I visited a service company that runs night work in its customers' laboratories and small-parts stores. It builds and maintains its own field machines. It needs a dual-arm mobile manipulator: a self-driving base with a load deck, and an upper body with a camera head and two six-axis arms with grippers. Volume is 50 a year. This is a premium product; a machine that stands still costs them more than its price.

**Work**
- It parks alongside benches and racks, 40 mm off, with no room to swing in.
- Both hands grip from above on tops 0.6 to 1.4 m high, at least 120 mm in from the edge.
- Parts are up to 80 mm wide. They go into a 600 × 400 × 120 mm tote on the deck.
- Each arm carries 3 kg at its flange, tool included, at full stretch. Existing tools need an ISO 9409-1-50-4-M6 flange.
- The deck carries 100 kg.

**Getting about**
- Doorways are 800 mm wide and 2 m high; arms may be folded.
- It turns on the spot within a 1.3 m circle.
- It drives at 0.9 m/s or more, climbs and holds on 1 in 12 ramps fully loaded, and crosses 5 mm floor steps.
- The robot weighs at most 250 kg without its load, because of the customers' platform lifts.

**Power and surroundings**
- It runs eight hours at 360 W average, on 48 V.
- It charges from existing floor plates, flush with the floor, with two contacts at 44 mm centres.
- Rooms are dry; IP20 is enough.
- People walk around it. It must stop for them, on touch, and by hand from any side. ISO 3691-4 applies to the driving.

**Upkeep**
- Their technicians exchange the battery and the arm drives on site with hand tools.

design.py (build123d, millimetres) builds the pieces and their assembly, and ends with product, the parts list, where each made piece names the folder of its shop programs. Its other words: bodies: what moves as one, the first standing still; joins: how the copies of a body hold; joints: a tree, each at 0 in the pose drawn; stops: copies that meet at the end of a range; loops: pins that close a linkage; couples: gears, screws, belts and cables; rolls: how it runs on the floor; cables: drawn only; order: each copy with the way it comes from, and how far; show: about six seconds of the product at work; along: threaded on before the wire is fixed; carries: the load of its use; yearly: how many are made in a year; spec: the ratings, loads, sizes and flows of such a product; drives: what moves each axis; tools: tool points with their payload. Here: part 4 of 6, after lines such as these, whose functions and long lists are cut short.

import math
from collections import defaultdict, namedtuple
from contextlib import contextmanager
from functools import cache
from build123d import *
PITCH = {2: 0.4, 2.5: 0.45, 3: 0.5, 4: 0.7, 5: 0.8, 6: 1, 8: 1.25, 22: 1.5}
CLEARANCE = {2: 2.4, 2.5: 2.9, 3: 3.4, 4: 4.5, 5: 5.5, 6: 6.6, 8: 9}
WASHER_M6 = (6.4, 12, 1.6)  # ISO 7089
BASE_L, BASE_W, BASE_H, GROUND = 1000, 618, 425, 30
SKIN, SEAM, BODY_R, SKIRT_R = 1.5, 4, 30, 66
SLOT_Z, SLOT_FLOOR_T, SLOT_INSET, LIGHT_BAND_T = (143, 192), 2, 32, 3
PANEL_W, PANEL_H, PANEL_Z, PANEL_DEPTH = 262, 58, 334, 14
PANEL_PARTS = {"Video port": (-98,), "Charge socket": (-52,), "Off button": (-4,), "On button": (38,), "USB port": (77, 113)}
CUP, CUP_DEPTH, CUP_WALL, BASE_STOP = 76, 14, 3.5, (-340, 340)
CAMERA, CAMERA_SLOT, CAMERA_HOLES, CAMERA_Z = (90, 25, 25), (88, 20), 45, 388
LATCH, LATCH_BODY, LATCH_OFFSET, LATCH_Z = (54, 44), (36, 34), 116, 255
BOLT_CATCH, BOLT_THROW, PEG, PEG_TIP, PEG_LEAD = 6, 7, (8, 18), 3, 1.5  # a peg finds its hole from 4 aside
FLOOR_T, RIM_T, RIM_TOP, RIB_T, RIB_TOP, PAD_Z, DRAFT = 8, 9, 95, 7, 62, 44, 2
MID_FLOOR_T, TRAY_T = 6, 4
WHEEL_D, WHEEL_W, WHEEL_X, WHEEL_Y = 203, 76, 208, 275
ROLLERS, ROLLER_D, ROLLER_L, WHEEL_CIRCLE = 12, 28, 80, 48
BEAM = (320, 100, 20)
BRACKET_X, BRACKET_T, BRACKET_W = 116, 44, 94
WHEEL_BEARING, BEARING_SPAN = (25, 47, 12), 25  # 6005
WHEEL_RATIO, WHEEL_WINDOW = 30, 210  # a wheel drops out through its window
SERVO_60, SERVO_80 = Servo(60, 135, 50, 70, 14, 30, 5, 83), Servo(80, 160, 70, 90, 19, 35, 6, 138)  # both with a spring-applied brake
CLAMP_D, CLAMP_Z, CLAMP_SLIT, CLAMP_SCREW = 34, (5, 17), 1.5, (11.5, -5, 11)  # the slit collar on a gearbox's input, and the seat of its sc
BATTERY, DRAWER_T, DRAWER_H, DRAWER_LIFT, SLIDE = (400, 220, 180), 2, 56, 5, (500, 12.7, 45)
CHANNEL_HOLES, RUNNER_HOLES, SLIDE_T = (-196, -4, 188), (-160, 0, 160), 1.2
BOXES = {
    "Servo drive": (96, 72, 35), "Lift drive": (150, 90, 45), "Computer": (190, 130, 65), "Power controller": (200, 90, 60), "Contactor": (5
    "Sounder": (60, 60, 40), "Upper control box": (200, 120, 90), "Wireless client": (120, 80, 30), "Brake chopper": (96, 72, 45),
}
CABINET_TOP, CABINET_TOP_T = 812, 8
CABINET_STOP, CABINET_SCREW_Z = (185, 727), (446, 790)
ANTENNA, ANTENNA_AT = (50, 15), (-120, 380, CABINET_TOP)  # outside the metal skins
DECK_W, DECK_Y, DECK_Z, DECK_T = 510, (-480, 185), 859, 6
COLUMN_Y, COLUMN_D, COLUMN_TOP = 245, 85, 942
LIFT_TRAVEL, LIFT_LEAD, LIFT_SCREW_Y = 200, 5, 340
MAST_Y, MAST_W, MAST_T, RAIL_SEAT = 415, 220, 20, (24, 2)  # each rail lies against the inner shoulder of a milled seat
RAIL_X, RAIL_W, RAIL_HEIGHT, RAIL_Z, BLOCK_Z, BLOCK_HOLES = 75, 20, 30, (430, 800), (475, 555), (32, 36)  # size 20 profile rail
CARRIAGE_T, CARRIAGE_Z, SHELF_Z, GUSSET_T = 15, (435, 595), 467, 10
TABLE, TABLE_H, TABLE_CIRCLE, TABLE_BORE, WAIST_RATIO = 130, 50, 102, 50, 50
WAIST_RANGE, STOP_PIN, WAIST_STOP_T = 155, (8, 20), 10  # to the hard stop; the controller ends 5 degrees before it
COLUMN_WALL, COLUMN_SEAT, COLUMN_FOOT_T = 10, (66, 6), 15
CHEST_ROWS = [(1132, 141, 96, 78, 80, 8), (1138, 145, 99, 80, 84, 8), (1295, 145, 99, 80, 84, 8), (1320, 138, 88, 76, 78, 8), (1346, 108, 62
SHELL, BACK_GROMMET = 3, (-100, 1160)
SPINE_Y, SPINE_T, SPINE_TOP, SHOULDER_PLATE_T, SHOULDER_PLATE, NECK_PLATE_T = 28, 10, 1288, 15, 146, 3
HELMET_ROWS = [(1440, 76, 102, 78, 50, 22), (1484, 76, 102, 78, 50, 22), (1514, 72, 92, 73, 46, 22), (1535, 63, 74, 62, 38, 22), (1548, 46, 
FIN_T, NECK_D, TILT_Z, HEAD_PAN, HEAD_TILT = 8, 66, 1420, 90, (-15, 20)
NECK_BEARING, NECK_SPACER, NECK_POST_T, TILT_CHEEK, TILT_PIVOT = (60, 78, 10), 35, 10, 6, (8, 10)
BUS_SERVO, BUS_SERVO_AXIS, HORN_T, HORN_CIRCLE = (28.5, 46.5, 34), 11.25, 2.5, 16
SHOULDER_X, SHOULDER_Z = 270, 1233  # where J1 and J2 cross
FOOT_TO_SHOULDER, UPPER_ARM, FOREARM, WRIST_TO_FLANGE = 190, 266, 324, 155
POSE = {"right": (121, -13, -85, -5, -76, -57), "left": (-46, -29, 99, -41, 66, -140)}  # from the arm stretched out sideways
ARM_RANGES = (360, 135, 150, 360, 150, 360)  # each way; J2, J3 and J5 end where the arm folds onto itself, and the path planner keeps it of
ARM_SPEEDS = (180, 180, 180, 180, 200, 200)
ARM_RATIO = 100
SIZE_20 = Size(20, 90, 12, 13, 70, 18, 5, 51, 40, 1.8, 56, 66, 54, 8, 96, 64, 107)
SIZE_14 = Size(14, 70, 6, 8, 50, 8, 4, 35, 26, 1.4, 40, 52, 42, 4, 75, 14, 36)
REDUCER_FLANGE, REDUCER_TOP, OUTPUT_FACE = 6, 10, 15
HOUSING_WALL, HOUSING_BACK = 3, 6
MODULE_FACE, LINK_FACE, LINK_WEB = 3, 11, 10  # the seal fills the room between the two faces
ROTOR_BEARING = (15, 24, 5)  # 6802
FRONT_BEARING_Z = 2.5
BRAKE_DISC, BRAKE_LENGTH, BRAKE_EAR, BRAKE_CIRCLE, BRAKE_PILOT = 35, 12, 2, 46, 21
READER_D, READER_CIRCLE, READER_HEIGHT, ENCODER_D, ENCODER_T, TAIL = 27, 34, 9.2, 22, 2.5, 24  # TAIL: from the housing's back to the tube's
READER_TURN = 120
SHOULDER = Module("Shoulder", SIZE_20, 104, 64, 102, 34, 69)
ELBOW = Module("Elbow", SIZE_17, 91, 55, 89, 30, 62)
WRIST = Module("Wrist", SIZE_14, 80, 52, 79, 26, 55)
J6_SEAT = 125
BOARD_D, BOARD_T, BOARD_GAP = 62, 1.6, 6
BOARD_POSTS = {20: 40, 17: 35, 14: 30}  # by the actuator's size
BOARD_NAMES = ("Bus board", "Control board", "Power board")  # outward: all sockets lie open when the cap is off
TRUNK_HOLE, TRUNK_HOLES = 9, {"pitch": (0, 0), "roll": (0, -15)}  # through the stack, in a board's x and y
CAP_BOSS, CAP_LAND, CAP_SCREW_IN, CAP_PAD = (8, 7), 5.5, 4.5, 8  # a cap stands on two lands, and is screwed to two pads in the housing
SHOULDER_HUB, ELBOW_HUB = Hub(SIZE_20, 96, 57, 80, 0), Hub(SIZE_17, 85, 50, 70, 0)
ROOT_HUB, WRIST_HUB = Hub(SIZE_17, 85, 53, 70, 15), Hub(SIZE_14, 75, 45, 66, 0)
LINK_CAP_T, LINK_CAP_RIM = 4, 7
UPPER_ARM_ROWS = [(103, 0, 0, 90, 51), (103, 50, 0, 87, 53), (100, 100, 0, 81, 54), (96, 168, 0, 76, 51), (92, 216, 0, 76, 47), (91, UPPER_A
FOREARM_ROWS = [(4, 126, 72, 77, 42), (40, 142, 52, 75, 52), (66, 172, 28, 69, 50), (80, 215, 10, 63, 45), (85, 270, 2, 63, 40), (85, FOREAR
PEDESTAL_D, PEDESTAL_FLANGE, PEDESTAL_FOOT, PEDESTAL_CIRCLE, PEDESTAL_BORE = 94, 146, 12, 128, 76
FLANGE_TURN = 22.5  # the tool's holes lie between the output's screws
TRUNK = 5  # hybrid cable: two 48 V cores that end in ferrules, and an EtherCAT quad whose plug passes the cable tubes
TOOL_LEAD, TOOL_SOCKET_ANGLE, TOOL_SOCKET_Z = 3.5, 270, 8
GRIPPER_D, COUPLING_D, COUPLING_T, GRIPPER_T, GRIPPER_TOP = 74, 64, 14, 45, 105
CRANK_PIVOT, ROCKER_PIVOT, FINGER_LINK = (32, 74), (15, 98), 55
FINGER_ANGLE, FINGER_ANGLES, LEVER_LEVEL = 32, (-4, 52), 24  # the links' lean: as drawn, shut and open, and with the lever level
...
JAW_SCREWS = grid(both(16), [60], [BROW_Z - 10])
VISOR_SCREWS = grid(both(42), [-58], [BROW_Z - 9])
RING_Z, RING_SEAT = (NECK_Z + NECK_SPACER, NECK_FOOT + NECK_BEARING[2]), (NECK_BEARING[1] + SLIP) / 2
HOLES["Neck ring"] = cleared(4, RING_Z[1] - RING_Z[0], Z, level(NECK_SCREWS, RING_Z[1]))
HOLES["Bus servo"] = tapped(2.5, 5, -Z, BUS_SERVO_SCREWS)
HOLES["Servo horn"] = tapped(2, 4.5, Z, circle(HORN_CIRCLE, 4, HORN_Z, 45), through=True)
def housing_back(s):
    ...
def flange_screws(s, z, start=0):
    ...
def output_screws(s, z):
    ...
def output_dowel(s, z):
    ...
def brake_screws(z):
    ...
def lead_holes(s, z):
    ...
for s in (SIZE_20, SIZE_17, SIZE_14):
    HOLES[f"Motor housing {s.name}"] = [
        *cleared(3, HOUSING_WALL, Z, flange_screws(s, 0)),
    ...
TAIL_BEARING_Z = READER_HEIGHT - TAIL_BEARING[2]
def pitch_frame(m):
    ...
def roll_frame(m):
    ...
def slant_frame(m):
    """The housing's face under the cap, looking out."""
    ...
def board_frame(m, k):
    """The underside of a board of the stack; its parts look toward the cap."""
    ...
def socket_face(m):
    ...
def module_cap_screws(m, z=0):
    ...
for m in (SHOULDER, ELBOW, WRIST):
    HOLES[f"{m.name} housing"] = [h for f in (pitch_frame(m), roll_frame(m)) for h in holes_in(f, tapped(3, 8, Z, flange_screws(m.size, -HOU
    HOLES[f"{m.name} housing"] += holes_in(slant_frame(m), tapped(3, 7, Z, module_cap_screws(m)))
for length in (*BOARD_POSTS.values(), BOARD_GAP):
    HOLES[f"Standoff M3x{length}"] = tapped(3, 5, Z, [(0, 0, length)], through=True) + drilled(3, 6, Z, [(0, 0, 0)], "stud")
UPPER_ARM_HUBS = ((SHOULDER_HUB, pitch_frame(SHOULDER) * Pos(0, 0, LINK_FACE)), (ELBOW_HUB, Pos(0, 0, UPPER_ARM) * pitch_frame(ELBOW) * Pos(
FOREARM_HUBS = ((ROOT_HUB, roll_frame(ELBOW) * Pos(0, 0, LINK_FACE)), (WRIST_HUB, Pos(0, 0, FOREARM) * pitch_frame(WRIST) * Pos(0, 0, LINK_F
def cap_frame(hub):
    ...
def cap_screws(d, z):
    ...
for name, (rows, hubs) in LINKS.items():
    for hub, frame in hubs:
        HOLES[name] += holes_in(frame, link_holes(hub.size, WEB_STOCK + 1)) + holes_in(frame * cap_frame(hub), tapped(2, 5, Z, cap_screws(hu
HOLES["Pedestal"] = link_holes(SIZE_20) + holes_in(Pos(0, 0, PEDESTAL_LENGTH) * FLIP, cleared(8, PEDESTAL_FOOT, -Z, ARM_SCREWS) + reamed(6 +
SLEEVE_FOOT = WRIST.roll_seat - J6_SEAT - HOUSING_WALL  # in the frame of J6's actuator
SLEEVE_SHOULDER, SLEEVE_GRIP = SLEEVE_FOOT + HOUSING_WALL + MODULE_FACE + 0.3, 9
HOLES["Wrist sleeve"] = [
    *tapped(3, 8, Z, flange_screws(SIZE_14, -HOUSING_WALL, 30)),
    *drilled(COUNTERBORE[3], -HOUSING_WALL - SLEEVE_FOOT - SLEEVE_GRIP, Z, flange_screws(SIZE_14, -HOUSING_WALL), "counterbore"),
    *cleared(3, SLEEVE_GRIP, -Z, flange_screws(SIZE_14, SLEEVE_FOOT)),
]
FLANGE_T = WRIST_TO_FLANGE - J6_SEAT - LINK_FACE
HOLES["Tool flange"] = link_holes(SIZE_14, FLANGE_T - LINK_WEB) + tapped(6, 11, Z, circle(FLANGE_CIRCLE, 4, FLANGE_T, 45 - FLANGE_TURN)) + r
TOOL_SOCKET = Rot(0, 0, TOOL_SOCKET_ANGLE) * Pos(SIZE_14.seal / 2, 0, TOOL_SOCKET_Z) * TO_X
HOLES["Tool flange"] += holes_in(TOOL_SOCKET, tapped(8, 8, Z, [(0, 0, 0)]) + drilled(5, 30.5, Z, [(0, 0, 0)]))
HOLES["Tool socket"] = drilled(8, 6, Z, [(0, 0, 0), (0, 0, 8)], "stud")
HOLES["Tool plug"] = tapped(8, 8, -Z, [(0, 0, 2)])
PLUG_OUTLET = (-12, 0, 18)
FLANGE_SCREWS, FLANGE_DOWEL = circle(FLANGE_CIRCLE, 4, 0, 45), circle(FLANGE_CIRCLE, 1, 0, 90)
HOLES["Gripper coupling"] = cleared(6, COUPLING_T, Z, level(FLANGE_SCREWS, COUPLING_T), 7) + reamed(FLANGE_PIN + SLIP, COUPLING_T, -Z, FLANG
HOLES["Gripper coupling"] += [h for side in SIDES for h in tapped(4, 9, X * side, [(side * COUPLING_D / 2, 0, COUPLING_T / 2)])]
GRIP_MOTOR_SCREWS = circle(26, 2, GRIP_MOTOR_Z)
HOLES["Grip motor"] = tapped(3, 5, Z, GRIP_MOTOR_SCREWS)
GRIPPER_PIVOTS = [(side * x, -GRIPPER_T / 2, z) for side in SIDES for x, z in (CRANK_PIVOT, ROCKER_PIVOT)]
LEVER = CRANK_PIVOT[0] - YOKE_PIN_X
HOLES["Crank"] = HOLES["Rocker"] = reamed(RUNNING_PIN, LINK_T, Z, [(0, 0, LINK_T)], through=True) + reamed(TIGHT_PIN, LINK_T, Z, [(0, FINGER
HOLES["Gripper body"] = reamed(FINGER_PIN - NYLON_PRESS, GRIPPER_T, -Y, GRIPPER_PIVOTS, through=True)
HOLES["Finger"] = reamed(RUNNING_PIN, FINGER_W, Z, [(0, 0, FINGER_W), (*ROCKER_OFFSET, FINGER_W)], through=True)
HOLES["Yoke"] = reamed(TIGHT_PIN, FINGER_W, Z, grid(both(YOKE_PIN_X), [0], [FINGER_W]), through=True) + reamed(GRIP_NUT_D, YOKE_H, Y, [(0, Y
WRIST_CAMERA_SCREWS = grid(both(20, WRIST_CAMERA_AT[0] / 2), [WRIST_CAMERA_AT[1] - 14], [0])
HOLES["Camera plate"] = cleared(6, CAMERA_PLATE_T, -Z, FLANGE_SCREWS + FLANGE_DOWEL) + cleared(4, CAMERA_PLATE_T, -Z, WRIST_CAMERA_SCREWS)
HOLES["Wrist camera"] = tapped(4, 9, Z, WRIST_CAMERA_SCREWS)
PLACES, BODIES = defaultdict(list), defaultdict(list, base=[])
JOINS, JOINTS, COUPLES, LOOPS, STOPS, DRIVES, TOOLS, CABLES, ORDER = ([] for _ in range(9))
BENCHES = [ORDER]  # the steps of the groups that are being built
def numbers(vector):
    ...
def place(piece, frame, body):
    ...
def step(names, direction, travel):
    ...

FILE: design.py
def put(piece, frame=HERE, body="base", come=Z, travel=60):
    """One copy, which comes from that side of its own frame."""
    name = place(piece, frame, body)
    step([name], way(frame, come), travel)
    return name


def put_each(piece, frames, body="base", come=Z, travel=60):
    names = [place(piece, frame, body) for frame in frames]
    step(names, way(frames[0], come), travel)
    return names


def put_unit(parts, frame, come=Z, travel=60):
    """The parts of one bought unit, each with its body."""
    names = [place(piece, frame, body) for piece, body in parts.items()]
    step(names, way(frame, come), travel)
    return names


def put_at(piece, frame, out, points, body="base", travel=30):
    return put_each(piece, [frame * Plane(p, z_dir=out).location for p in points], body, Z, travel)


def screws(m, length, frame, out, points, body="base", head="Cap"):
    return put_at(f"{head} screw M{m}x{length}", frame, out, points, body, length + 10)


@contextmanager
def group(name, direction, travel):
    """What is put inside is built aside, and then brought in as one."""
    BENCHES.append([])
    yield
    steps, first = BENCHES.pop(), not BENCHES[-1]
    BENCHES[-1].append({"group": name, "steps": steps})
    BENCHES[-1].append({"put": ["@" + name]} if first else {"put": ["@" + name], "from": numbers(direction), "travel": travel})


def join(how, host, *names):
    JOINS.extend([name, host, how] for name in names)


def joint(name, on, moves, frame, limits=None, kind="hinge", axis=Z, **more):
    JOINTS.append({"name": name, "type": kind, "on": on, "moves": moves, "at": numbers(frame.position), "axis": numbers(way(frame, axis)), **({"range": list(limits)} if limits else {}), **more})

def drive(name, by, rated, peak, speed, brake):
    DRIVES.append({"joint": name, "by": list(by), "rated": rated, "peak": peak, "speed": speed, "brake": brake})


def geared(follows, driver, ratio, between):
    COUPLES.append({"follows": follows, "drive": driver, "ratio": ratio, "between": list(between), "unit": True})


def via(body, frame, *points):
    return [(body, point(frame, *p)) for p in points]


def cable(d, colour, corners, bend=5):
    """A cable along straight runs, with each corner rounded to so many diameters as far as the runs allow."""
    bodies, spots = zip(*corners)
    runs = [b - a for a, b in zip(spots, spots[1:])]
    ways = [run.normalized() for run in runs]
    turns = [0, *(math.tan(math.radians(a.get_angle(b)) / 2) for a, b in zip(ways, ways[1:])), 0]
    room = [run.length / max(a + b, 1e-6) for run, a, b in zip(runs, turns, turns[1:])]
    marks = [(bodies[0], spots[0], ways[0])]
    for k in range(1, len(runs)):
        back = turns[k] * min(bend * d, room[k - 1], room[k])
        marks += [(bodies[k], spots[k] - ways[k - 1] * back, ways[k - 1]), (bodies[k], spots[k] + ways[k] * back, ways[k])]
    marks.append((bodies[-1], spots[-1], ways[-1]))
    marks = [m for m, after in zip(marks, [*marks[1:], None]) if not after or (after[1] - m[1]).length > 0.2]
    CABLES.append({"d": d, "finish": f"{colour} rubber", "through": [[body, numbers(p), numbers(w)] for body, p, w in marks]})


def copies(piece, shape):
    return [frame * shape for frame in PLACES[piece]]


def threads(piece):
    inner = [{"male": False, "d": h.d, "pitch": PITCH[h.d], "from": numbers(h.at), "to": numbers(h.at - h.out * h.depth)} for h in HOLES[piece] if h.kind.startswith("tap")]
    outer = [{"male": True, "d": h.d, "pitch": PITCH[h.d], "from": numbers(h.at), "to": numbers(h.at - h.out * h.depth)} for h in HOLES[piece] if h.kind == "stud"]
    return {"threads": inner + outer} if inner + outer else {}


def made(piece, material, finish, **more):
    return {piece: {"folder": piece.lower().replace(" ", "_"), "material": material, "finish": finish, **threads(piece), **more}}


def bought(piece, name, material=None, finish=None, grams=None, **more):
    given = {"material": material, "finish": finish, "grams": grams}
    return {piece: {"bought": name, **{k: v for k, v in given.items() if v}, **threads(piece), **more}}


ALUMINIUM, SHEET_ALUMINIUM, CAST_ALUMINIUM, SHEET_STEEL = "aluminium 6061-T6", "aluminium 5052-H32", "aluminium A356", "steel DC01"
WHITE, BLACK, BLACK_METAL = "#eeedf2 paint", "#141418 plastic", "#18181c paint"


# ---- Base

UNITS = defaultdict(list)  # where each boxed unit stands


def fit_boxes(units, screw=8):
    for name, frame in units:
        put(name, frame, travel=40)
        screws(4, screw, frame, Z, box_screws(name, 2))
        UNITS[name].append(frame)


def line_window(plate, underside):
    join("glue", plate, put("Cable bush", Pos(0, 0, underside), come=-Z, travel=30))


def skin_screws(name, frame, body="base"):
    for hole in (h for h in HOLES[name] if h.d == CLEARANCE[4]):
        screws(4, 10, frame, hole.out, [hole.at], body, "Button")


def fit_servo(servo, name, frame, case, rotor):
    parts = put_unit({f"{name} motor": case, f"{name} rotor": rotor}, frame, -Z, 45)
    screws(servo.screw, 4 * servo.screw - 4, frame, -Z, servo_screws(servo, -SERVO_FLANGE), case)
    return parts


def clamp_input(rotor, sleeve, frame, body):
    screws(4, 12, frame, -Y, [CLAMP_SCREW], body)
    join("clamp", rotor, sleeve)


WHEELS, WHEEL_MOTORS = [], []


def fit_wheel(side, end, carrier):
    name = f"{'front' if end < 0 else 'rear'} {'right' if side < 0 else 'left'} wheel"
    frame = Plane((side * BRACKET_X, end * WHEEL_Y, AXLE_Z), x_dir=Y * side, z_dir=X * side).location
    gear, hub, spin = frame * Rot(0, 0, -90 * side * end), frame * Pos(0, 0, WHEEL_X - BRACKET_X), f"{name} rotor"
    motor = gear * GEARBOX_INPUT * Rot(0, 0, 90 + 90 * side * end)  # sockets up
    with group(f"{name} unit", Z, 40):
        bracket = put("Wheel bracket", frame, carrier)
        rings = {"Wheel bearing inner": name, "Wheel bearing outer": carrier}
        outboard = put_unit(rings, frame * Pos(0, 0, PILOT_L + BEARING_SPAN), -Z)
        shaft = put("Wheel shaft", frame, name)  # a tube backs the inner ring through the open bore
        put("Bearing spacer", frame, carrier, -Z)
        inboard = put_unit(rings, frame * Pos(0, 0, PILOT_L), -Z)  # pressed by both rings at once, with the shaft's flange and the bracket on a stepped anvil
        put("Circlip", frame * Pos(0, 0, PILOT_L - CLIP_T), name, -Z, 10)
        output, sleeve = place("Gearbox output", frame, name), place("Gearbox input", gear * GEARBOX_INPUT, spin)
        step([place("Wheel gearbox", gear, carrier), output, sleeve], way(frame, -Z), 45)
        screws(5, 45, frame, Z, servo_screws(SERVO_60, BRACKET_T - 7), carrier)
        case, rotor = fit_servo(SERVO_60, "Servo", motor, carrier, spin)
        clamp_input(rotor, sleeve, gear * GEARBOX_INPUT, spin)
        hand = side * end  # the rollers on the floor lie in a diamond, so the base turns on the spot
        rollers = [place("Roller", hub * f, name) for f in roller_frames(hand)]
        step([place("Right-hand wheel" if hand > 0 else "Left-hand wheel", hub, name), *rollers], way(frame, Z), 30)
        screws(6, 20, frame, Z, circle(WHEEL_CIRCLE, 4, WHEEL_FACE + 12, 45), name)
    screws(8, 25, Pos(0, end * WHEEL_Y, PAD_Z + 9) * ENDS[side < 0], -Z, BRACKET_SCREWS, carrier)
    join("press", shaft, outboard[0], inboard[0])
    join("press", bracket, outboard[1], inboard[1])
    joint(name, carrier, name, hub, axis=Z * side)
    joint(spin, carrier, spin, motor)
    geared(spin, name, WHEEL_RATIO, (sleeve, output))
    drive(name, (case, rotor), 17, 50, 600, True)  # the four brakes hold 830 N, which is 350 kg on a slope of 24 %
    WHEELS.append([name, *rollers])
    WHEEL_MOTORS.append((carrier, motor))


def fit_chassis():
    frame = put("Base frame")
    for corner in SCANNER_FRAMES:
        put("Scanner bracket", corner)
        screws(5, 16, corner, Z, level(SCANNER_FEET, PAD_Z + 5))
        put("Scanner", corner)
        screws(4, 12, corner * Pos(0, 5), Y, SCANNER_SCREWS)
    tray = Pos(0, 0, PAD_Z + TRAY_T)
    put("Drive tray")
    screws(5, 16, tray, Z, TRAY_SCREWS)
    fit_boxes(TRAY_UNITS, 6)
    charger = put_unit({"Charge unit": "base", "Charge shoe": "charge shoe"}, tray)
    screws(4, 6, tray, Z, level(CHARGER_SCREWS, 2))
    joint("charge shoe", "base", "charge shoe", tray, (0, CHARGER_STROKE), "slide", -Z)
    drive("charge shoe", charger, 100, 150, 10, False)  # its lead screw locks itself

    with group("fixed axle", Z, 120):  # under the lift, the torso and the arms
        put("Fixed axle", Pos(0, WHEEL_Y, PAD_Z))
        for side in SIDES:
            fit_wheel(side, 1, "base")
    screws(8, 30, Pos(0, WHEEL_Y, PAD_Z + BEAM[2]), Z, BEAM_SCREWS)
    put_at("Axle buffer", HERE, Z, BUFFER_SEATS, travel=70)
    pivot = Pos(0, -WHEEL_Y, PIVOT_Z)
    with group("rocking axle", Z, 120):
        beam = put("Rocking axle", Pos(0, -WHEEL_Y, PAD_Z), "rocking axle")
        for side, lug in zip(SIDES, PIVOT_BLOCKS):
            join("press", beam, *put_at("Dowel 12x40", pivot, Y * side, [(0, side * (BEAM[1] / 2 - 20), 0)], "rocking axle"))
            with group(f"pivot {side}", Y * side, 30):
                facing = lug * Rot(0, 0, 90 + 90 * side)
                join("press", put("Pivot block", facing), put("Pivot bush", facing * Pos(BUSH_SEAT) * TO_Y))
        for side in SIDES:
            fit_wheel(side, -1, "rocking axle")
    for lug in PIVOT_BLOCKS:
        screws(6, 30, lug, -Z, level(PIVOT_SCREWS, GROUND - PAD_Z), head="Sunk")
    rock = round(math.degrees(math.asin((PAD_Z - FLOOR_Z) / (BEAM[0] / 2))), 2)
    joint("axle rock", "base", "rocking axle", pivot, both(rock), axis=Y, holds_by="load")  # it follows an uneven floor against its two buffers, so that all four wheels grip
    STOPS.extend({"joint": "axle rock", "at": at, "between": [beam, frame]} for at in both(rock))

    put_each("Pillar", [Pos(x, y, PAD_Z) for x, y, _ in PILLARS], travel=170)
    screws(8, 30, HERE, -Z, level(PILLARS, GROUND), head="Sunk")
    with group("middle floor", Z, 100):
        line_window(put("Middle floor"), SLOT_Z[1])
        upside_down = Pos(0, 0, MID_Z + PLATE_Z) * Rot(0, 180, 0)
        step([place("Door post", post * (HERE if way(post, X).Y * (DOOR_Y - post.position.Y) > 0 else upside_down), "base") for post in BASE_POSTS[:4]], Z, 60)
        put_each("Base post", END_POSTS)
        screws(4, 6, HERE, -Z, BAND_STOPS)
        screws(8, 20, HERE, -Z, post_feet(BASE_POSTS, SLOT_Z[1]), head="Sunk")
        put_each("Slot hanger", [Pos(p) for p in SLOT_HANGERS], come=-Z)
        for k, end in enumerate(ENDS):
            with group(f"slot {k + 1}", -Z, 60):
                inside = end * on_side(0, 0, SLOT_INSET + LIGHT_BAND_T)
                floor, band = put("Slot floor", end), put("Side light band", inside, come=Y)
                join("glue", floor, band, put("Corner light band", end), put("End light band", inside, come=Y))
                join("glue", band, put("Light strip", inside * Pos(0, SLOT_Z[1] - 10, -3), come=-Z, travel=20))
            screws(4, 8, end, -Z, level([p for p in SLOT_HANGERS if p[0] > p[1]], SKIRT_ZS[1]))
            put("Scanner pocket", end, come=-Z)
            screws(4, 10, end * Pos(0, 0, -4), -Z, POCKET_SCREWS)
    screws(8, 20, HERE, Z, level(PILLARS, MID_Z), head="Sunk")


DOORS, DOOR_OFF = ("battery door", "service door"), SLIDE[0] + 50


def bolts_drawn(door):
    return {f"{door} bolt {k}": BOLT_THROW for k in (1, 2)}


def fit_drawer():
    door_off, half, rails = {**bolts_drawn(DOORS[0]), DOORS[0]: DOOR_OFF}, (0, SLIDE[0] / 2), []
    for k, (end, slide) in enumerate(zip(ENDS, SLIDE_FRAMES)):
        with group(f"slide {k + 1}", Z, 230):
            put("Drawer rail", DRAWER * end)
            rails.append(put_unit({"Slide channel": "base", "Slide middle": "drawer slides"}, DRAWER * slide))
            screws(4, 6, DRAWER * slide, Z, grid(CHANNEL_HOLES, [0], [SLIDE_T]), head="Button")
        screws(4, 10, DRAWER * end, Z, level(RAIL_SCREWS, 4), head="Button")
    put("Battery socket", DRAWER * BATTERY_SOCKET)
    screws(4, 10, DRAWER * BATTERY_SOCKET, Z, level(SOCKET_SCREWS, 4))
    with group("drawer", X, 560):
        drawer = put("Drawer", DRAWER, "drawer")
        join("press", drawer, *put_at("Clinch nut", DRAWER, -Z, level(BATTERY_SCREWS, DRAWER_LIFT), "drawer"))
        for slide in SLIDE_FRAMES:
            join("press", drawer, *put_at("Clinch nut", DRAWER * slide, Z, grid(RUNNER_HOLES, [0], [SLIDE[1] + DRAWER_T]), "drawer"))
            runner = put("Slide runner", DRAWER * slide, "drawer", -Z)
            screws(4, 6, DRAWER * slide, -Z, grid(RUNNER_HOLES, [0], [SLIDE[1] - SLIDE_T]), "drawer", "Button")
        put("Battery", DRAWER, "drawer", travel=80)
        screws(4, 8, DRAWER, Z, level(BATTERY_SCREWS, BATTERY_Z + 3), "drawer")
    channel, middle = rails[-1]
    track = DRAWER * SLIDE_FRAMES[-1] * Pos(0, 0, SLIDE[1] / 2)
    joint("drawer slides", "base", "drawer slides", track, half, "slide", X, after=door_off, holds_by=[middle, channel])
    joint("drawer", "drawer slides", "drawer", track, half, "slide", X, after=door_off, holds_by=[runner, middle], comes_out=True)  # with the slides' levers pressed
    STOPS.extend([*({"joint": "drawer slides", "at": at, "between": [middle, channel]} for at in half), {"joint": "drawer", "at": 0, "between": [runner, middle]}])


def fit_base_electrics():
    fit_drawer()
    fit_boxes(FLOOR_UNITS)
    for frame, units in zip(DIN_RAILS, (("Safety relay", "Fuse block"), ("Breaker",))):
        rail = put("DIN rail", frame, travel=90)
        screws(4, 6, frame, Z, level(DIN_SCREWS, 1), head="Button")
        join("snap", rail, *[put(name, RAIL_UNITS[name]) for name in units])


def fit_panel_part(name, frame):
    fitting = put(name, frame)
    put("Panel nut", frame * Pos(0, 0, -CUP_WALL), come=-Z)
    return fitting


STOP_BUTTONS = []


def fit_stop_button(skin, frame):
    join("glue", skin, put("Stop cup", frame, come=-Z, travel=30))
    STOP_BUTTONS.append(frame * Pos(0, 0, -CUP_DEPTH))
    fit_panel_part("Stop button", STOP_BUTTONS[-1])


PANEL = on_end(0, PANEL_Z, 2 * SKIN + PANEL_DEPTH)


def fit_door(door, frame):
    """It hangs on two pegs, which are set in their screws' clearance, and comes off when both bolts are drawn."""
    pegs = level([h.at for h in HOLES["Door"]], 0)
    with group(door, way(frame, Z), 40):
        panel = put("Door", frame, door)
        put_at("Door peg", frame, -Z, pegs, door)
        skin_screws("Door", frame, door)
    joint(door, "base", door, frame * Pos(pegs[0]), (0, DOOR_OFF), "slide", after=bolts_drawn(door), comes_out=True)
    for name, turned in zip(bolts_drawn(door), ENDS):
        seat = frame * Pos(0, LATCH_Z) * turned * Pos(LATCH_OFFSET, 0)
        latch, bolt = place("Latch", seat, door), place("Latch bolt", seat, name)
        swing = {"at": numbers(point(seat, LATCH[0] / 2, 0, SKIN)), "axis": numbers(way(seat, Y)), "angle": 25}  # its bolt hooks behind the post
        ORDER.append({"put": [latch, bolt], "turn": swing, "from": numbers(way(seat, Z)), "travel": 60})
        join("press", panel, latch)  # its own spring clips hold it in the window
        joint(name, door, name, seat * Pos(0, 0, sum(BOLT_Z) / 2), (0, BOLT_THROW), "slide", -X, holds_by=[bolt, latch])  # by the latch's own spring
        STOPS.extend({"joint": name, "at": at, "between": [bolt, latch]} for at in (0, BOLT_THROW))


def fit_base_covers():
    with group("front cover", -Y, 400):
        cover, inlay = put("Front cover"), put("Inlay", travel=160)
        join("glue", inlay, cover, put("Button panel", PANEL * Pos(0, 0, PANEL_DEPTH), come=-Z, travel=30))
        ports = [fit_panel_part(name, PANEL * Pos(x, 0)) for name, xs in PANEL_PARTS.items() for x in xs]
        shut, open_port = PANEL_PARTS["USB port"]
        join("press", ports[-2], put("Port cap", PANEL * Pos(shut, 0)))
        fit_stop_button(inlay, on_side(*BASE_STOP, 2 * SKIN))
    put("Port cap", PANEL * Pos(open_port, -48, PANEL_DEPTH + 1))  # hangs on its tether
    cable(1.5, "blue", via("base", PANEL, (open_port, -13.5, 3), (open_port, -13.5, PANEL_DEPTH + 10), (open_port, -31, PANEL_DEPTH + 10)))
    with group("rear cover", Y, 320):
        fit_stop_button(put("Rear cover", ENDS[1]), ENDS[1] * on_side(*BASE_STOP, SKIN))
    skin_screws("Inlay", HERE)
    for which, end in zip(("Front", "Rear"), ENDS):
        skin_screws(f"{which} cover", end)
        side = Pos(0, DOOR_Y) * end * on_side(0, 0, SKIN)
        skirt = put("Side skirt", side)
        skin_screws("Side skirt", side)
        join("glue", skirt, put("Side bumper", side, travel=40))
        fit_door(DOORS[which == "Rear"], side)
    for which, end in zip(("Front", "Rear"), ENDS):
        skirt = put(f"{which} skirt", end, come=-Y, travel=400)
        skin_screws(f"{which} skirt", end)
        join("glue", skirt, put(f"{which} bumper", end, come=-Y, travel=400))


# ---- Cabinet, lift and waist

LIFT_MOTOR = LIFT_SCREW * Pos(0, 0, LIFT_MOTOR_Z)
TABLE_FRAME = COLUMN * Pos(0, 0, TABLE_Z)


def fit_carriage():
    with group("carriage", -Y, 60):
        put("Carriage plate", body="carriage")
        put("Carriage shelf", body="carriage", come=-Y)
        screws(5, 20, Pos(0, -6), Y, CARRIAGE_SCREWS[:4], "carriage")
        put_each("Gusset", [Pos(x, 0) for x in both(GUSSET_X)], "carriage", travel=130)
        screws(5, 25, HERE, Y, CARRIAGE_SCREWS[4:], "carriage")
        screws(5, 25, HERE, -Z, grid(both(GUSSET_X), GUSSET_FOOT, [SHELF_Z]), "carriage")
        screw, nut = put_unit({"Ball screw": "lift screw", "Ball nut": "carriage"}, LIFT_SCREW, -Z, 300)
        screws(5, 20, LIFT_SCREW, -Z, level(NUT_SCREWS, SHELF_Z - 10), "carriage")
    screws(5, 20, HERE, -Y, BLOCK_SCREWS, "carriage")
    top, pinion = place("Table top", TABLE_FRAME, "torso"), place("Table pinion", TABLE_FRAME * WAIST_MOTOR, "waist rotor")
    step([place("Rotary table", TABLE_FRAME, "carriage"), top, pinion], Z, 130)
    screws(6, 25, TABLE_FRAME, Z, level(TABLE_SCREWS, 12), "carriage")
    motor = fit_servo(SERVO_60, "Servo", TABLE_FRAME * WAIST_MOTOR, "carriage", "waist rotor")
    clamp_input(motor[1], pinion, TABLE_FRAME * WAIST_MOTOR, "waist rotor")
    foot = TABLE_FRAME * Pos(0, 0, TABLE_H)
    with group("column", Z, 300):
        put("Column", COLUMN, "torso")
        flange = put("Column foot", foot, "torso", -Z)
        screws(5, 20, foot, -Z, level(COLUMN_SCREWS, 6), "torso")
        pin = put("Dowel 8x20", foot * Pos(STOP_PIN_AT) * Pos(0, 0, -STOP_PIN[1] / 2), "torso")
        join("press", flange, pin)
    screws(5, 16, foot, Z, circle(TABLE_CIRCLE, 6, COLUMN_FOOT_T - 6), "torso")
    stop = put("Waist stop", WAIST_STOP, "carriage", travel=200)
    screws(5, 25, HERE, Y, WAIST_STOP_SCREWS, "carriage")
    STOPS.extend({"joint": "waist", "at": at, "between": [pin, stop]} for at in both(WAIST_RANGE))
    joint("lift", "base", "carriage", Pos(RAIL_X, RAIL_Y - 10, BLOCK_Z[0]), (0, LIFT_TRAVEL), "slide")
    joint("lift screw", "base", "lift screw", LIFT_SCREW * Pos(0, 0, BASE_H))
    geared("lift screw", "lift", -360 / LIFT_LEAD, (screw, nut))
    joint("waist", "carriage", "torso", foot, both(WAIST_RANGE))
    joint("waist rotor", "carriage", "waist rotor", TABLE_FRAME * WAIST_MOTOR)
    geared("waist rotor", "waist", WAIST_RATIO, (pinion, top))
    drive("waist", motor, 25, 70, 90, True)
    return screw

def fit_cabinet():
    with group("cabinet frame", Z, 240):
        line_window(put("Base top"), PLATE_Z)
        put("Motor flange", LIFT_SCREW, come=-Z)
        screws(6, 20, LIFT_SCREW, Z, servo_screws(SERVO_80, BASE_H - 7))
        race = place("Support race", LIFT_SCREW * Pos(0, 0, SUPPORT_TOP - 33), "lift screw")
        step([place("Screw support", LIFT_SCREW, "base"), race], Z, 40)
        screws(4, 20, LIFT_SCREW, Z, level(SUPPORT_SCREWS, SUPPORT_TOP - 5))
        with group("lift", Z, 60):
            put("Mast")
            for x in both(RAIL_X):
                step([place("Lift rail", Pos(x, 0), "base"), *[place("Rail block", Pos(x, 0, z), "carriage") for z in BLOCK_Z]], -Y, 40)
            screws(6, 25, HERE, Y, grid(both(RAIL_X), [MAST_Y + MAST_T], RAIL_HOLES))
            for switch in LIMIT_SWITCHES:
                put("Limit switch", switch)
                screws(3, 16, switch, Z, [(10, 0, 8)])
            screw = fit_carriage()
        put_each("Pillar", [Pos(x, y, BASE_H) for x, y, _ in SHELF_PILLARS])
        screws(8, 20, HERE, -Z, level(MAST_SCREWS + SHELF_PILLARS, PLATE_Z + 9))
        put_each("Cabinet post", CABINET_POSTS)
        screws(5, 20, HERE, -Z, level(CABINET_FEET, PLATE_Z + 6))
        coupling = put("Coupling", LIFT_MOTOR, "lift screw", -Z)
        motor = fit_servo(SERVO_80, "Lift", LIFT_MOTOR, "base", "lift screw")
        for end in ENDS:
            put("Camera bracket", end, come=-Z)
            screws(4, 12, end * Pos(0, 0, -3), -Z, CAMERA_HANGERS)
            put("Depth camera", end * Pos(0, CAMERA_BACK, CAMERA_Z), come=-Y)
            screws(3, 6, end, Y, grid(both(CAMERA_HOLES / 2), [CAMERA_BACK + 3], [CAMERA_Z]))
    join("press", screw, race, coupling)  # the support's lock nut, and the coupling's two clamping hubs
    join("press", motor[1], coupling)
    drive("lift", motor, 2500, 7000, 100, True)
    screws(8, 20, HERE, Z, post_feet(BASE_POSTS[2:], BASE_H - 9))
    fit_boxes(PLATE_UNITS)
    with group("shelf", Z, 250):
        line_window(put("Shelf"), UPPER_SHELF_Z)
    screws(8, 20, HERE, Z, level(SHELF_PILLARS, UPPER_SHELF_Z + TRAY_T))
    fit_boxes(SHELF_UNITS, 6)
    with group("cabinet top", Z, 160):
        join("glue", put("Cabinet top"), put("Antenna", Pos(ANTENNA_AT)))
        put_each("Deck post", [Pos(p) for p in DECK_POSTS])
        screws(6, 20, HERE, -Z, level(DECK_POSTS, ROOF_Z), head="Sunk")
        with group("column guide", Z, 60):
            join("press", put("Column guide", COLUMN), put("Guide bush", COLUMN, come=-Z, travel=100))
        put_at("Washer M6", COLUMN, Z, level(GUIDE_SCREWS, CABINET_TOP + GUIDE_FOOT))
        screws(6, 20, COLUMN, Z, level(GUIDE_SCREWS, CABINET_TOP + GUIDE_FOOT + WASHER_M6[2]))
        with group("column drum", Z, 120):
            join("press", put("Column drum", COLUMN), *put_at("Insert M4x8", COLUMN, -Z, level(DRUM_SCREWS, CABINET_TOP)))
        screws(4, 14, COLUMN, -Z, level(DRUM_SCREWS, ROOF_Z))
    screws(8, 20, HERE, Z, post_feet(CABINET_POSTS, CABINET_TOP) + level(MAST_SCREWS, CABINET_TOP), head="Sunk")
    put("Deck", travel=100)
    screws(6, 16, HERE, Z, level(DECK_POSTS, DECK_Z + DECK_T), head="Sunk")
    for which, end in zip(("Front", "Rear"), ENDS):
        with group(f"{which.lower()} skin", way(end, -Y), 620):
            fit_stop_button(put(f"{which} skin", end), end * on_end(*CABINET_STOP, SKIN))
        skin_screws(f"{which} skin", end)


# ---- Torso and head


def fit_torso_core():
    with group("spine", Z, 40):
        put("Waist flange", COLUMN, "torso")
        put("Abdomen", COLUMN, "torso")
        screws(3, 8, COLUMN * Pos(0, 0, SHELL), Z, ABDOMEN_SCREWS, "torso")
        put("Front spine", COLUMN * Pos(0, -SPINE_MID), "torso", travel=100)
        put("Rear spine", COLUMN * Pos(0, SPINE_MID), "torso", travel=100)
        screws(6, 20, COLUMN, -Z, grid(SPINE_FEET, both(SPINE_MID), [COLUMN_TOP + 6.5]), "torso")
    screws(5, 25, COLUMN, Z, level(COLUMN_SCREWS, SPINE_Z), "torso")
    for side in SIDES:
        face = COLUMN * Pos(side * FOOT_X, 0, SHOULDER_Z) * Rot(0, 90 * side, 0)
        plate = put("Shoulder plate", face, "torso")
        screws(6, 20, face, Z, level(SHOULDER_PLATE_SCREWS, -7), "torso")
        join("press", plate, *put_at("Dowel 6x12", face, Z, level(ARM_DOWELS, -6), "torso"))
    pan = COLUMN * Pos(0, 0, NECK_Z)
    with group("neck plate", Z, 30):
        join("snap", put("Neck plate", COLUMN, "torso"), put("Grommet", COLUMN * Pos(NECK_GROMMET), "torso", travel=20))
        servo = put_unit({"Bus servo": "torso", "Servo horn": "neck"}, pan)
        screws(2.5, 6, pan, -Z, level(BUS_SERVO_SCREWS, -NECK_PLATE_T), "torso")
    put_at("Neck spacer", COLUMN, Z, NECK_SCREWS, "torso")
    with group("neck", Z, 30):
        seat = put("Neck ring", COLUMN, "torso")
        inner, outer = put_unit({"Neck bearing inner": "neck", "Neck bearing outer": "torso"}, COLUMN * Pos(0, 0, NECK_FOOT))
        neck = put("Neck", COLUMN, "neck")
        join("press", neck, *put_at("Insert M4x8", COLUMN * TILT_SERVO, -Z, [(0, 0, -NECK_POST_T)], "neck"))
    join("glue", seat, outer)
    join("glue", neck, inner)
    screws(2, 8, COLUMN, Z, circle(HORN_CIRCLE, 4, NECK_FOOT + CHEEK, 45), "neck")
    screws(4, 60, COLUMN, Z, level(NECK_SCREWS, RING_Z[1]), "torso")
    joint("head pan", "torso", "neck", pan * Pos(0, 0, BUS_SERVO[2]), both(HEAD_PAN))
    drive("head pan", servo, 1, 4, 180, False)


def fit_torso_shells():
    with group("chest", -Y, 90):
        join("press", put("Chest", COLUMN, "torso"), *put_at("Insert M4x8", COLUMN * Pos(0, -SPINE_OUT), Y, CHEST_SCREWS, "torso", 60))
    screws(4, 16, COLUMN * Pos(0, -SPINE_Y), Y, CHEST_SCREWS, "torso")
    with group("back", Y, 90):
        join("snap", put("Back", COLUMN, "torso"), put("Grommet", COLUMN * Pos(BACK_GROMMET[0], CHEST_ROWS[1][3], BACK_GROMMET[1]) * TO_Y, "torso", travel=20))
    screws(4, 12, COLUMN * Pos(0, SPINE_OUT + 4), Y, BACK_SCREWS, "torso")


def fit_head():
    tilt = COLUMN * TILT_SERVO
    servo = put_unit({"Bus servo": "neck", "Servo horn": "head"}, tilt, -Y)
    screws(2.5, 14, tilt, -Z, level(BUS_SERVO_SCREWS, -NECK_POST_T), "neck")
    with group("helmet", Z, 60):
        join("press", put("Head frame", COLUMN, "head"), *put_at("Insert M3x6", COLUMN, Y, JAW_SCREWS, "head"))
        put("Depth camera", COLUMN * HEAD_CAMERA, "head", -Y)
        screws(3, 6, COLUMN * HEAD_CAMERA, Y, grid(both(CAMERA_HOLES / 2), [3], [0]), "head")
        with group("helmet shell", Z, 60):
            helmet = put("Helmet", COLUMN, "head")
            join("press", helmet, *put_at("Insert M3x6", COLUMN, -Z, HELMET_SCREWS, "head"))
        screws(3, 10, COLUMN * Pos(0, 0, -CHEEK), -Z, HELMET_SCREWS, "head")
    screws(2, 10, tilt, Z, circle(HORN_CIRCLE, 4, HORN_Z + TILT_CHEEK, 45), "head")
    put_at("Tilt pivot", tilt, -Z, [(0, 0, -NECK_POST_T)], "neck", 15)
    screws(4, 16, tilt, -Z, [(0, 0, -NECK_POST_T - TILT_PIVOT[1])], "neck")
    with group("visor", -Y, 80):
        join("press", put("Visor", COLUMN, "head"), *put_at("Insert M3x6", COLUMN, Y, VISOR_SCREWS, "head"))
    screws(3, 10, COLUMN * Pos(0, CHEEK), Y, VISOR_SCREWS, "head")
    put("Jaw", COLUMN, "head", Y, 130)
    screws(3, 8, COLUMN * Pos(0, 3), Y, JAW_SCREWS, "head")
    for side in SIDES:
        join("glue", helmet, put("Fin", COLUMN * Pos(side * (HELMET_ROWS[0][1] + FIN_T / 2), 0), "head", X * side))
    joint("head tilt", "neck", "head", tilt * Pos(0, 0, BUS_SERVO[2]), HEAD_TILT)
    drive("head tilt", servo, 1, 4, 180, False)


# ---- Arms

# Sockets on the power board's face, in its own x and y
SOCKETS = {
    "pitch supply": (12, 1.5), "pitch bus": (-14, 3.5), "pitch motor": (-14, 15), "pitch brake": (9, 21), "pitch encoder": (18, 14),
    "roll supply": (10.5, -16.5), "roll bus": (-11.5, -7.5), "roll motor": (-10.5, -18), "roll brake": (0, -24), "roll encoder": (8.5, -24.5),
}
MOTOR_PINS = 2.5  # their pitch
BUS_IN, BUS_OUT = "pitch bus", "roll bus"  # EtherCAT ports 0 and 1
FED_THROUGH = {"Shoulder": "roll", "Elbow": "pitch", "Wrist": "pitch"}  # the actuator whose tube brings the trunk from the master
# Where each lead passes the boards' rim, and how high the mated plugs stand
LANES = {"pitch motor": 133, "pitch brake": 65, "pitch encoder": 42, "roll motor": 238, "roll brake": 260, "roll encoder": 272}
PLUG_HEIGHTS = {"motor": 15, "brake": 7, "encoder": 7, "bus": 8, "supply": 4}


def press_bearing(kind, frame, shaft, seat, shaft_body, seat_body, travel):
    inner, outer = put_unit({f"{kind} bearing inner": shaft_body, f"{kind} bearing outer": seat_body}, frame, Z, travel)
    join("press", shaft, inner)
    join("press", seat, outer)


def fit_actuator(name, s, frame, turned, case, output, speed, on_posts):
    """Built aside, then screwed into its seat. The pitch actuator's brake is held by the posts of the board stack."""
    n, spin = s.name, f"{name} rotor"
    back = frame * Pos(0, 0, housing_back(s)) * Rot(0, 180, 0)
    shaft = place(f"Rotor shaft {n}", frame, spin)
    with group(f"{name} actuator", way(frame, Z), 120):
        housing = put(f"Motor housing {n}", frame, case)
        press_bearing("Rotor", frame * Pos(0, 0, housing_back(s) + HOUSING_BACK - ROTOR_BEARING[2]), shaft, housing, spin, case, 50)
        stator = put(f"Stator {n}", frame, case)
        with group(spin, way(frame, Z), 70):
            step([shaft], Z, 0)
            rotor, generator = put(f"Rotor {n}", frame, spin, -Z), put(f"Wave generator {n}", frame, spin, Z, 30)
        reducer, flexspline = place(f"Reducer {n}", frame, case), place(f"Reducer output {n}", turned, output)
        with group(f"{name} reducer", way(frame, Z), 30):  # the dowel goes in while an anvil can stand in the empty flexspline
            step([flexspline, reducer], Z, 0)
            dowel = put_at("Dowel 3x8", turned, Z, output_dowel(s, OUTPUT_FACE - 5), output)
        press_bearing("Rotor", frame * Pos(0, 0, FRONT_BEARING_Z), shaft, flexspline, spin, output, 20)
        with group(f"{name} tube", way(frame, Z), 90):
            plug, tube = put("Tube plug", frame, output), put(f"Cable tube {n}", frame, output, -Z, 20)
        put_unit({f"Brake {n}": case, f"Brake disc {n}": spin}, back, Z, 30)
        reader = back * Pos(0, 0, BRAKE_LENGTH) * Rot(0, 0, READER_TURN)
        join("glue", shaft, put("Motor encoder ring", reader * Pos(0, 0, 1), spin, travel=20))
        cup = put("Encoder reader", reader, case, travel=20)
        screws(2, 5, reader, Z, circle(READER_CIRCLE, 2, 2), case)
        press_bearing("Tail", reader * Pos(0, 0, TAIL_BEARING_Z), tube, cup, output, case, 20)
        join("press", tube, put("Output encoder ring", back * Pos(0, 0, TAIL - ENCODER_T), output, travel=20))
        if on_posts:
            put_at(f"Standoff M3x{BOARD_POSTS[n]}", back, Z, brake_screws(BRAKE_EAR), case)
        else:
            screws(3, 6, back, Z, brake_screws(BRAKE_EAR), case)
    screws(3, 16, frame, Z, flange_screws(s, REDUCER_FLANGE), case)
    join("press", reducer, put(f"Joint seal {n}", frame, case, Z, 25))
    join("press", flexspline, *dowel)
    join("glue", flexspline, plug)
    join("glue", housing, stator)
    join("glue", shaft, rotor, generator)
    join("glue", tube, plug)
    joint(spin, case, spin, frame)
    geared(spin, name, -ARM_RATIO, (generator, flexspline))
    drive(name, (stator, rotor), s.rated, s.peak, speed, True)


def plug_in(d, start, socket, pin=0, over=0):
    """Up from a point on the power board's face, and in a bow down into a plug; over lifts the bow above another lead."""
    (u, v), top = SOCKETS[socket], PLUG_HEIGHTS[socket.split()[1]] + 3 * d + over
    return [(*start[:2], top), (u + pin, v, top), (u + pin, v, 0)]


def wire_module(m, frame, pitch, roll, body):
    """Motor, brake and encoder leads of both actuators, each round the boards to its socket; and the ends of both trunks."""
    s, face = m.size, frame * socket_face(m)
    rear, under = housing_back(s) - BRAKE_LENGTH, -3 * BOARD_T - 2 * BOARD_GAP - 3
    for axis, seat in (("pitch", face.inverse() * pitch), ("roll", face.inverse() * roll)):
        out, centre = way(seat, -Z), point(seat, 0, 0, rear)
        aside = {lead: Vector(polar(1, LANES[f"{axis} {lead}"])) if axis == "pitch" else Z for lead in ("brake", "encoder")}
        leads = [(s.lead, "orange", point(seat, *start), out * (14 if axis == "pitch" else 23), "motor", k - 1) for k, start in enumerate(lead_holes(s, housing_back(s) + HOUSING_BACK + 1))]
        leads.append((1.5, "red", centre + aside["brake"] * 17 - X * 3, out * 7, "brake", 0))
        leads.append((1.5, "grey", centre + aside["encoder"] * READER_D / 2 + out * 5, aside["encoder"] * 7, "encoder", 0))
        for d, colour, start, leaves, lead, pin in leads:
            socket, clear = f"{axis} {lead}", start + leaves
            lane = polar(BOARD_D / 2 + 1.4, LANES[socket] + 4 * pin * (-1 if axis == "pitch" else 1), under if axis == "pitch" or lead == "motor" else clear.Z + 8)
            cable(d, colour, via(body, face, start, clear, lane, *plug_in(d, lane, socket, MOTOR_PINS * pin)), 3)
        x, y = TRUNK_HOLES[axis]
        cores(1.7, ("red", "black"), via(body, face, (x, y, 0), *plug_in(1.7, (x, y), f"{axis} supply")), way(face, Y))
        port = BUS_IN if axis == FED_THROUGH[m.name] else BUS_OUT
        cable(2, "green", via(body, face, (x - 1.5, y, 0), *plug_in(2, (x - 1.5, y), port, over=3 if (axis, port) == ("roll", BUS_IN) else 0)), 3)


def fit_module(m, frame, body, pitch_joint, roll_joint):
    """A housing with two actuators and the board stack. Each joint: name, the body on its output, the output's frame, speed."""
    pitch, roll = frame * pitch_frame(m) * Rot(0, 0, 120), frame * roll_frame(m) * Rot(0, 0, 120)
    housing = put(f"{m.name} housing", frame, body)
    if m is WRIST:
        roll = frame * Pos(0, 0, J6_SEAT)
        put("Wrist sleeve", roll, body)
        screws(3, 16, roll, Z, flange_screws(m.size, SLEEVE_FOOT + SLEEVE_GRIP), body)
        roll *= Rot(0, 0, 150)
    for seat, (name, output, turned, speed) in ((roll, roll_joint), (pitch, pitch_joint)):
        fit_actuator(name, m.size, seat, turned, body, output, speed, seat is pitch)
    for k, board in enumerate(BOARD_NAMES):
        put(board, frame * board_frame(m, k), body)
        if k < 2:
            put_at(f"Standoff M3x{BOARD_GAP}", frame * board_frame(m, k), Z, brake_screws(BOARD_T), body)
    screws(3, 6, frame * socket_face(m), Z, brake_screws(0), body)
    join("glue", housing, put(f"{m.name} gasket", frame * slant_frame(m), body))
    wire_module(m, frame, pitch, roll, body)


def close_module(m, frame, body):
    """Once the trunks are drawn through the finished arm and all leads are plugged in."""
    put(f"{m.name} cap", frame, body, -Y, 40)
    screws(3, 12, frame * slant_frame(m), Z, module_cap_screws(m, CAP_BOSS[1]), body)


def bolt_hub(hub, frame, body):
    put_at("Cap screw M4x14", frame, Z, output_screws(hub.size, LINK_WEB), body, hub.length + 20)
    put(f"Link cap {hub.cap}", frame * cap_frame(hub), body)
    screws(2, 6, frame * cap_frame(hub), Z, cap_screws(hub.cap, LINK_CAP_T - 2), body)


def arm_frames(side):
    """Foot, shoulder module, upper arm, elbow module, forearm, wrist module and tool face."""
    sign, q = -1 if side == "right" else 1, POSE[side]
    frames = [Pos(sign * SHOULDER_X, COLUMN_Y, SHOULDER_Z) * Rot(0, 90 * sign, 0)]
    for move in (Rot(0, 0, q[0]), Rot(0, q[1], 0), Pos(0, 0, UPPER_ARM) * Rot(0, q[2], 0), Rot(0, 0, q[3]), Pos(0, 0, FOREARM) * Rot(0, q[4], 0), Pos(0, 0, WRIST_TO_FLANGE) * Rot(0, 0, q[5])):
        frames.append(frames[-1] * move)
    frames[1] *= Rot(0, 180, 0)  # the shoulder's roll output looks at the pedestal
    return frames


def pitch_bus(m, frame, body):
    """Where a trunk's jacket ends, in line with the pitch actuator's tube."""
    return via(body, frame * socket_face(m), (*TRUNK_HOLES["pitch"], 0))


def roll_bus(m, frame, body):
    """From the power board through the stack, and round the corner into the roll actuator's tube."""
    end = point(socket_face(m), *TRUNK_HOLES["roll"], 0)
    return via(body, frame, end, (0, 0, end.Z))


def arm_axes(side):
    """The bodies from torso to hand, the link's face at each output, and each joint's name, output body, output frame and speed."""
    foot, _, upper, _, fore, _, tool = arm_frames(side)
    links = ["torso", *(f"{side} {name}" for name in ("shoulder", "upper arm", "elbow", "forearm", "wrist", "hand"))]
    pedestal, flange = foot * FLIP * Pos(0, 0, SHOULDER.roll_seat + LINK_FACE), tool * Pos(0, 0, -FLANGE_T) * Rot(0, 0, FLANGE_TURN)
    faces = [pedestal, *(upper * f for _, f in UPPER_ARM_HUBS), *(fore * f for _, f in FOREARM_HUBS), flange]
    return links, faces, [(f"{side} J{k + 1}", links[k + k % 2], face * Pos(0, 0, -LINK_FACE), ARM_SPEEDS[k]) for k, face in enumerate(faces)]


def fit_shoulder(side):
    foot, shoulder, *_ = arm_frames(side)
    links, (pedestal, *_), axes = arm_axes(side)
    with group(f"{side} shoulder module", way(foot, Z), 100):
        fit_module(SHOULDER, shoulder, links[1], axes[1], axes[0])
        put("Pedestal", pedestal, "torso")
        screws(4, 14, pedestal, Z, output_screws(SIZE_20, LINK_WEB), "torso")
    screws(8, 25, foot * Pos(0, 0, -FOOT_TO_SHOULDER), Z, level(ARM_SCREWS, PEDESTAL_FOOT), "torso")


def fit_arm(side):
    _, shoulder, upper, elbow, fore, wrist, _ = arm_frames(side)
    links, faces, axes = arm_axes(side)
    for k, angle in enumerate(POSE[side]):
        joint(axes[k][0], links[k], links[k + 1], faces[k], both(ARM_RANGES[k], -angle), axis=Z if k else -Z)
    put("Upper arm", upper, links[2], Y)
    bolt_hub(SHOULDER_HUB, faces[1], links[2])
    with group(f"{side} elbow module", way(upper, -Y), 60):
        fit_module(ELBOW, elbow, links[3], axes[2], axes[3])
    bolt_hub(ELBOW_HUB, faces[2], links[2])
    put("Forearm", fore, links[4])
    bolt_hub(ROOT_HUB, faces[3], links[4])
    with group(f"{side} wrist module", way(fore, -Y), 60):
        fit_module(WRIST, wrist, links[5], axes[4], axes[5])
    bolt_hub(WRIST_HUB, faces[4], links[4])
    put("Tool flange", faces[5], links[6])
    screws(4, 14, faces[5], Z, output_screws(SIZE_14, LINK_WEB), links[6])
    put("Tool socket", faces[5] * TOOL_SOCKET, links[6], travel=20)
    modules = list(zip((SHOULDER, ELBOW, WRIST), (shoulder, elbow, wrist), links[1::2]))
    for module in modules:
        close_module(*module)

    cable(TRUNK, "black", pitch_bus(*modules[0]) + via(links[2], upper, (0, UPPER_ARM_ROWS[0][0], 0), (0, UPPER_ARM_ROWS[-1][0], UPPER_ARM)) + pitch_bus(*modules[1]), 3.5)
    beam = [(0, y, z) for y, z, *_ in FOREARM_ROWS[1:]]
    cable(TRUNK, "black", roll_bus(*modules[1]) + via(links[4], fore, (0, 0, 122), *beam) + pitch_bus(*modules[2]), 3.5)
    cable(TOOL_LEAD, "black", roll_bus(*modules[2]) + via(links[6], faces[5], (0, 0, TOOL_SOCKET_Z), point(TOOL_SOCKET, 0, 0, -6)), 3)


# ---- Grippers


def yoke_height(lean):
    return CRANK_PIVOT[1] + LEVER * math.tan(math.radians(lean - LEVER_LEVEL))


def fit_finger(name, hand, yoke, plane):
    """A parallelogram of crank and rocker, each a pair of plates. plane: x outward, y along the gripper."""
    reach = Pos(polar(FINGER_LINK, 90 - FINGER_ANGLE))
    knuckle = plane * Pos(*CRANK_PIVOT) * reach
    links = {"Crank": plane * Pos(*CRANK_PIVOT) * Rot(0, 0, -FINGER_ANGLE), "Rocker": plane * Pos(*ROCKER_PIVOT) * Rot(0, 0, -FINGER_ANGLE)}
    bodies, tips, outer = {link: f"{name} {link.lower()}" for link in links}, {}, FINGER_W / 2 + LINK_PLAY
    for link, frame in links.items():
        with group(f"{bodies[link]} plate", way(plane, -Z), 40):
            plate = put(link, frame * Pos(0, 0, -outer - LINK_T), bodies[link])
            tips[link] = put("Dowel 4x32", frame * Pos(0, FINGER_LINK, -16), bodies[link])
        join("press", tips[link], plate)
        if link == "Crank":
            finger = put("Finger", knuckle * Pos(0, 0, -FINGER_W / 2), name)
    for link, frame in links.items():
        join("press", tips[link], put(link, frame * Pos(0, 0, outer), bodies[link]))
        joint(bodies[link], hand, bodies[link], frame)
    join("glue", finger, put("Finger pad", knuckle * Pos(*FINGER_TIP) * Rot(0, 0, FINGER_TOE) * Pos(0, -FINGER_PAD[0] / 2 - 1) * Rot(0, -90, 0), name, travel=20))
    joint(name, bodies["Crank"], name, knuckle)
    axis = numbers(way(plane, Z))
    LOOPS.append({"between": [bodies["Rocker"], name], "at": numbers(point(links["Rocker"], 0, FINGER_LINK, 0)), "axis": axis})
    LOOPS.append({"between": [bodies["Crank"], yoke], "type": "slot", "at": numbers(point(plane, YOKE_PIN_X, yoke_height(FINGER_ANGLE), 0)), "axis": axis, "along": numbers(way(links["Crank"], polar(1, LEVER_LEVEL)))})


def fit_gripper(side):
    face = tool = arm_frames(side)[-1]
    hand, grip, spin = f"{side} hand", f"{side} grip", f"{side} grip screw"
    flange = f"Tool flange-{len(PLACES['Tool flange'])}"
    join("press", flange, *put_at("Dowel 6x16", face, Z, level(FLANGE_DOWEL, -6), hand))
    if side == "right":
        with group("wrist camera", way(face, Z), 80):
            put("Camera plate", face, hand)
            put("Wrist camera", face, hand, -Z)
            screws(4, 12, face, Z, level(WRIST_CAMERA_SCREWS, CAMERA_PLATE_T), hand)
        tool = face * Pos(0, 0, CAMERA_PLATE_T)
    put("Gripper coupling", tool, hand)
    screws(6, 20 if side == "right" else 16, tool, Z, level(FLANGE_SCREWS, COUPLING_T - 7), hand)
    planes, height = [tool * end * Rot(90, 0, 0) for end in ENDS], yoke_height(FINGER_ANGLE)
    with group(f"{side} gripper", way(tool, Z), 30):
        body = put("Gripper body", tool, hand)
        motor, screw = put_unit({"Grip motor": hand, "Grip screw": spin}, tool, -Z, 100)
        screws(3, 8, tool * Pos(0, 0, 4), Z, GRIP_MOTOR_SCREWS, hand)
        with group(f"{side} fingers", way(tool, Z), 60):
            yoke = put("Yoke", planes[0] * Pos(0, height, -FINGER_W / 2), grip)
            nut = put("Grip nut", tool * Pos(0, 0, height - YOKE_H / 2), grip)
            join("glue", yoke, nut)
            join("press", yoke, *put_at("Dowel 4x32", planes[0], Z, grid(both(YOKE_PIN_X), [height], [-16]), grip, 40))
            for k, plane in enumerate(planes):
                fit_finger(f"{side} finger {k + 1}", hand, grip, plane)
        join("press", body, *put_at("Dowel 4x45", tool, Y, GRIPPER_PIVOTS, hand, 60))
        for plane in planes:  # they keep the rockers' pins in
            join("glue", body, put("Palm plate", plane * Pos(0, ROCKER_PIVOT[1] - 4, GRIPPER_T / 2), hand))
    for out in (X, -X):
        screws(4, 10, tool, out, [out * (GRIPPER_D / 2 - 2) + Z * (COUPLING_T / 2)], hand)
    joint(grip, hand, grip, tool * Pos(0, 0, height), [round(yoke_height(lean) - height, 2) for lean in FINGER_ANGLES], "slide")
    joint(spin, hand, spin, tool * Pos(0, 0, GRIP_MOTOR_Z))
    geared(spin, grip, -360 / GRIP_LEAD, (screw, nut))
    drive(grip, (motor, screw), 550, 800, 12.5, False)  # 100 N at each pad; the lead screw locks itself
    socket = arm_axes(side)[1][-1] * TOOL_SOCKET
    put("Tool plug", socket, hand, travel=20)
    cable(TOOL_LEAD, "black", via(hand, socket, PLUG_OUTLET) + via(hand, tool * GRIP_INLET, (0, 0, SIZE_14.seal / 2 + PLUG_OUTLET[2]), (0, 0, GRIP_MOTOR[0] / 2)))
    TOOLS.append({"on": flange, "at": numbers(face.position), "payload_kg": 3})


# ---- Cables, but for the two outside the right arm


def port(name, x, k=0):
    """A socket on the lid of a boxed unit."""
    return tuple(point(UNITS[name][k], x, 0, BOXES[name][2] + 6))


def rise(spot, z):
    return [tuple(spot), (*tuple(spot)[:2], z)]


def drop(spot, z):
    return rise(spot, z)[::-1]


def riser(x, z0, z1, y=0):
    """Through the floors' cable windows."""
    return [(x, sum(CABLE_WINDOW[1]) / 2 + y, z) for z in (z0, z1)]


def wire(d, colour, *stretches):
    cable(d, colour, via("base", HERE, *[p for stretch in stretches for p in stretch]))


def cores(d, colours, corners, apart=X):
    """Single cores side by side."""
    for k, colour in enumerate(colours):
        cable(d, colour, [(body, p + apart * (d + 0.1) * (k - (len(colours) - 1) / 2)) for body, p in corners])


def pair(apart, *stretches, d=1.6):
    cores(d, ("red", "black"), via("base", HERE, *[p for stretch in stretches for p in stretch]), apart)


def feed(d, start, end, z):
    """Plus and minus as two single cores, in a bow from one terminal to another."""
    pair(Z.cross(Vector(end) - Vector(start)).normalized(), rise(start, z), drop(end, z), d=d)


def terminals(name, places):
    """Along both shoulders of a unit on a top-hat rail; the row toward +x comes first."""
    return [points_in(RAIL_UNITS[name], grid(places, [y], [54])) for y in both(32)]


CORE_16, CORE_10, TWIN_4, TWIN_2_5, TWIN_1_5 = 8, 6.5, 10, 8.5, 7  # diameters of single cores and of twin cables, by their mm2
SERVO_CORES = ("red", "black", "white")
LOW_RUN, MID_RUN, OVER_BATTERY, HIGH_RUN, TOP_RUN = 172, 335, 398, 555, 690
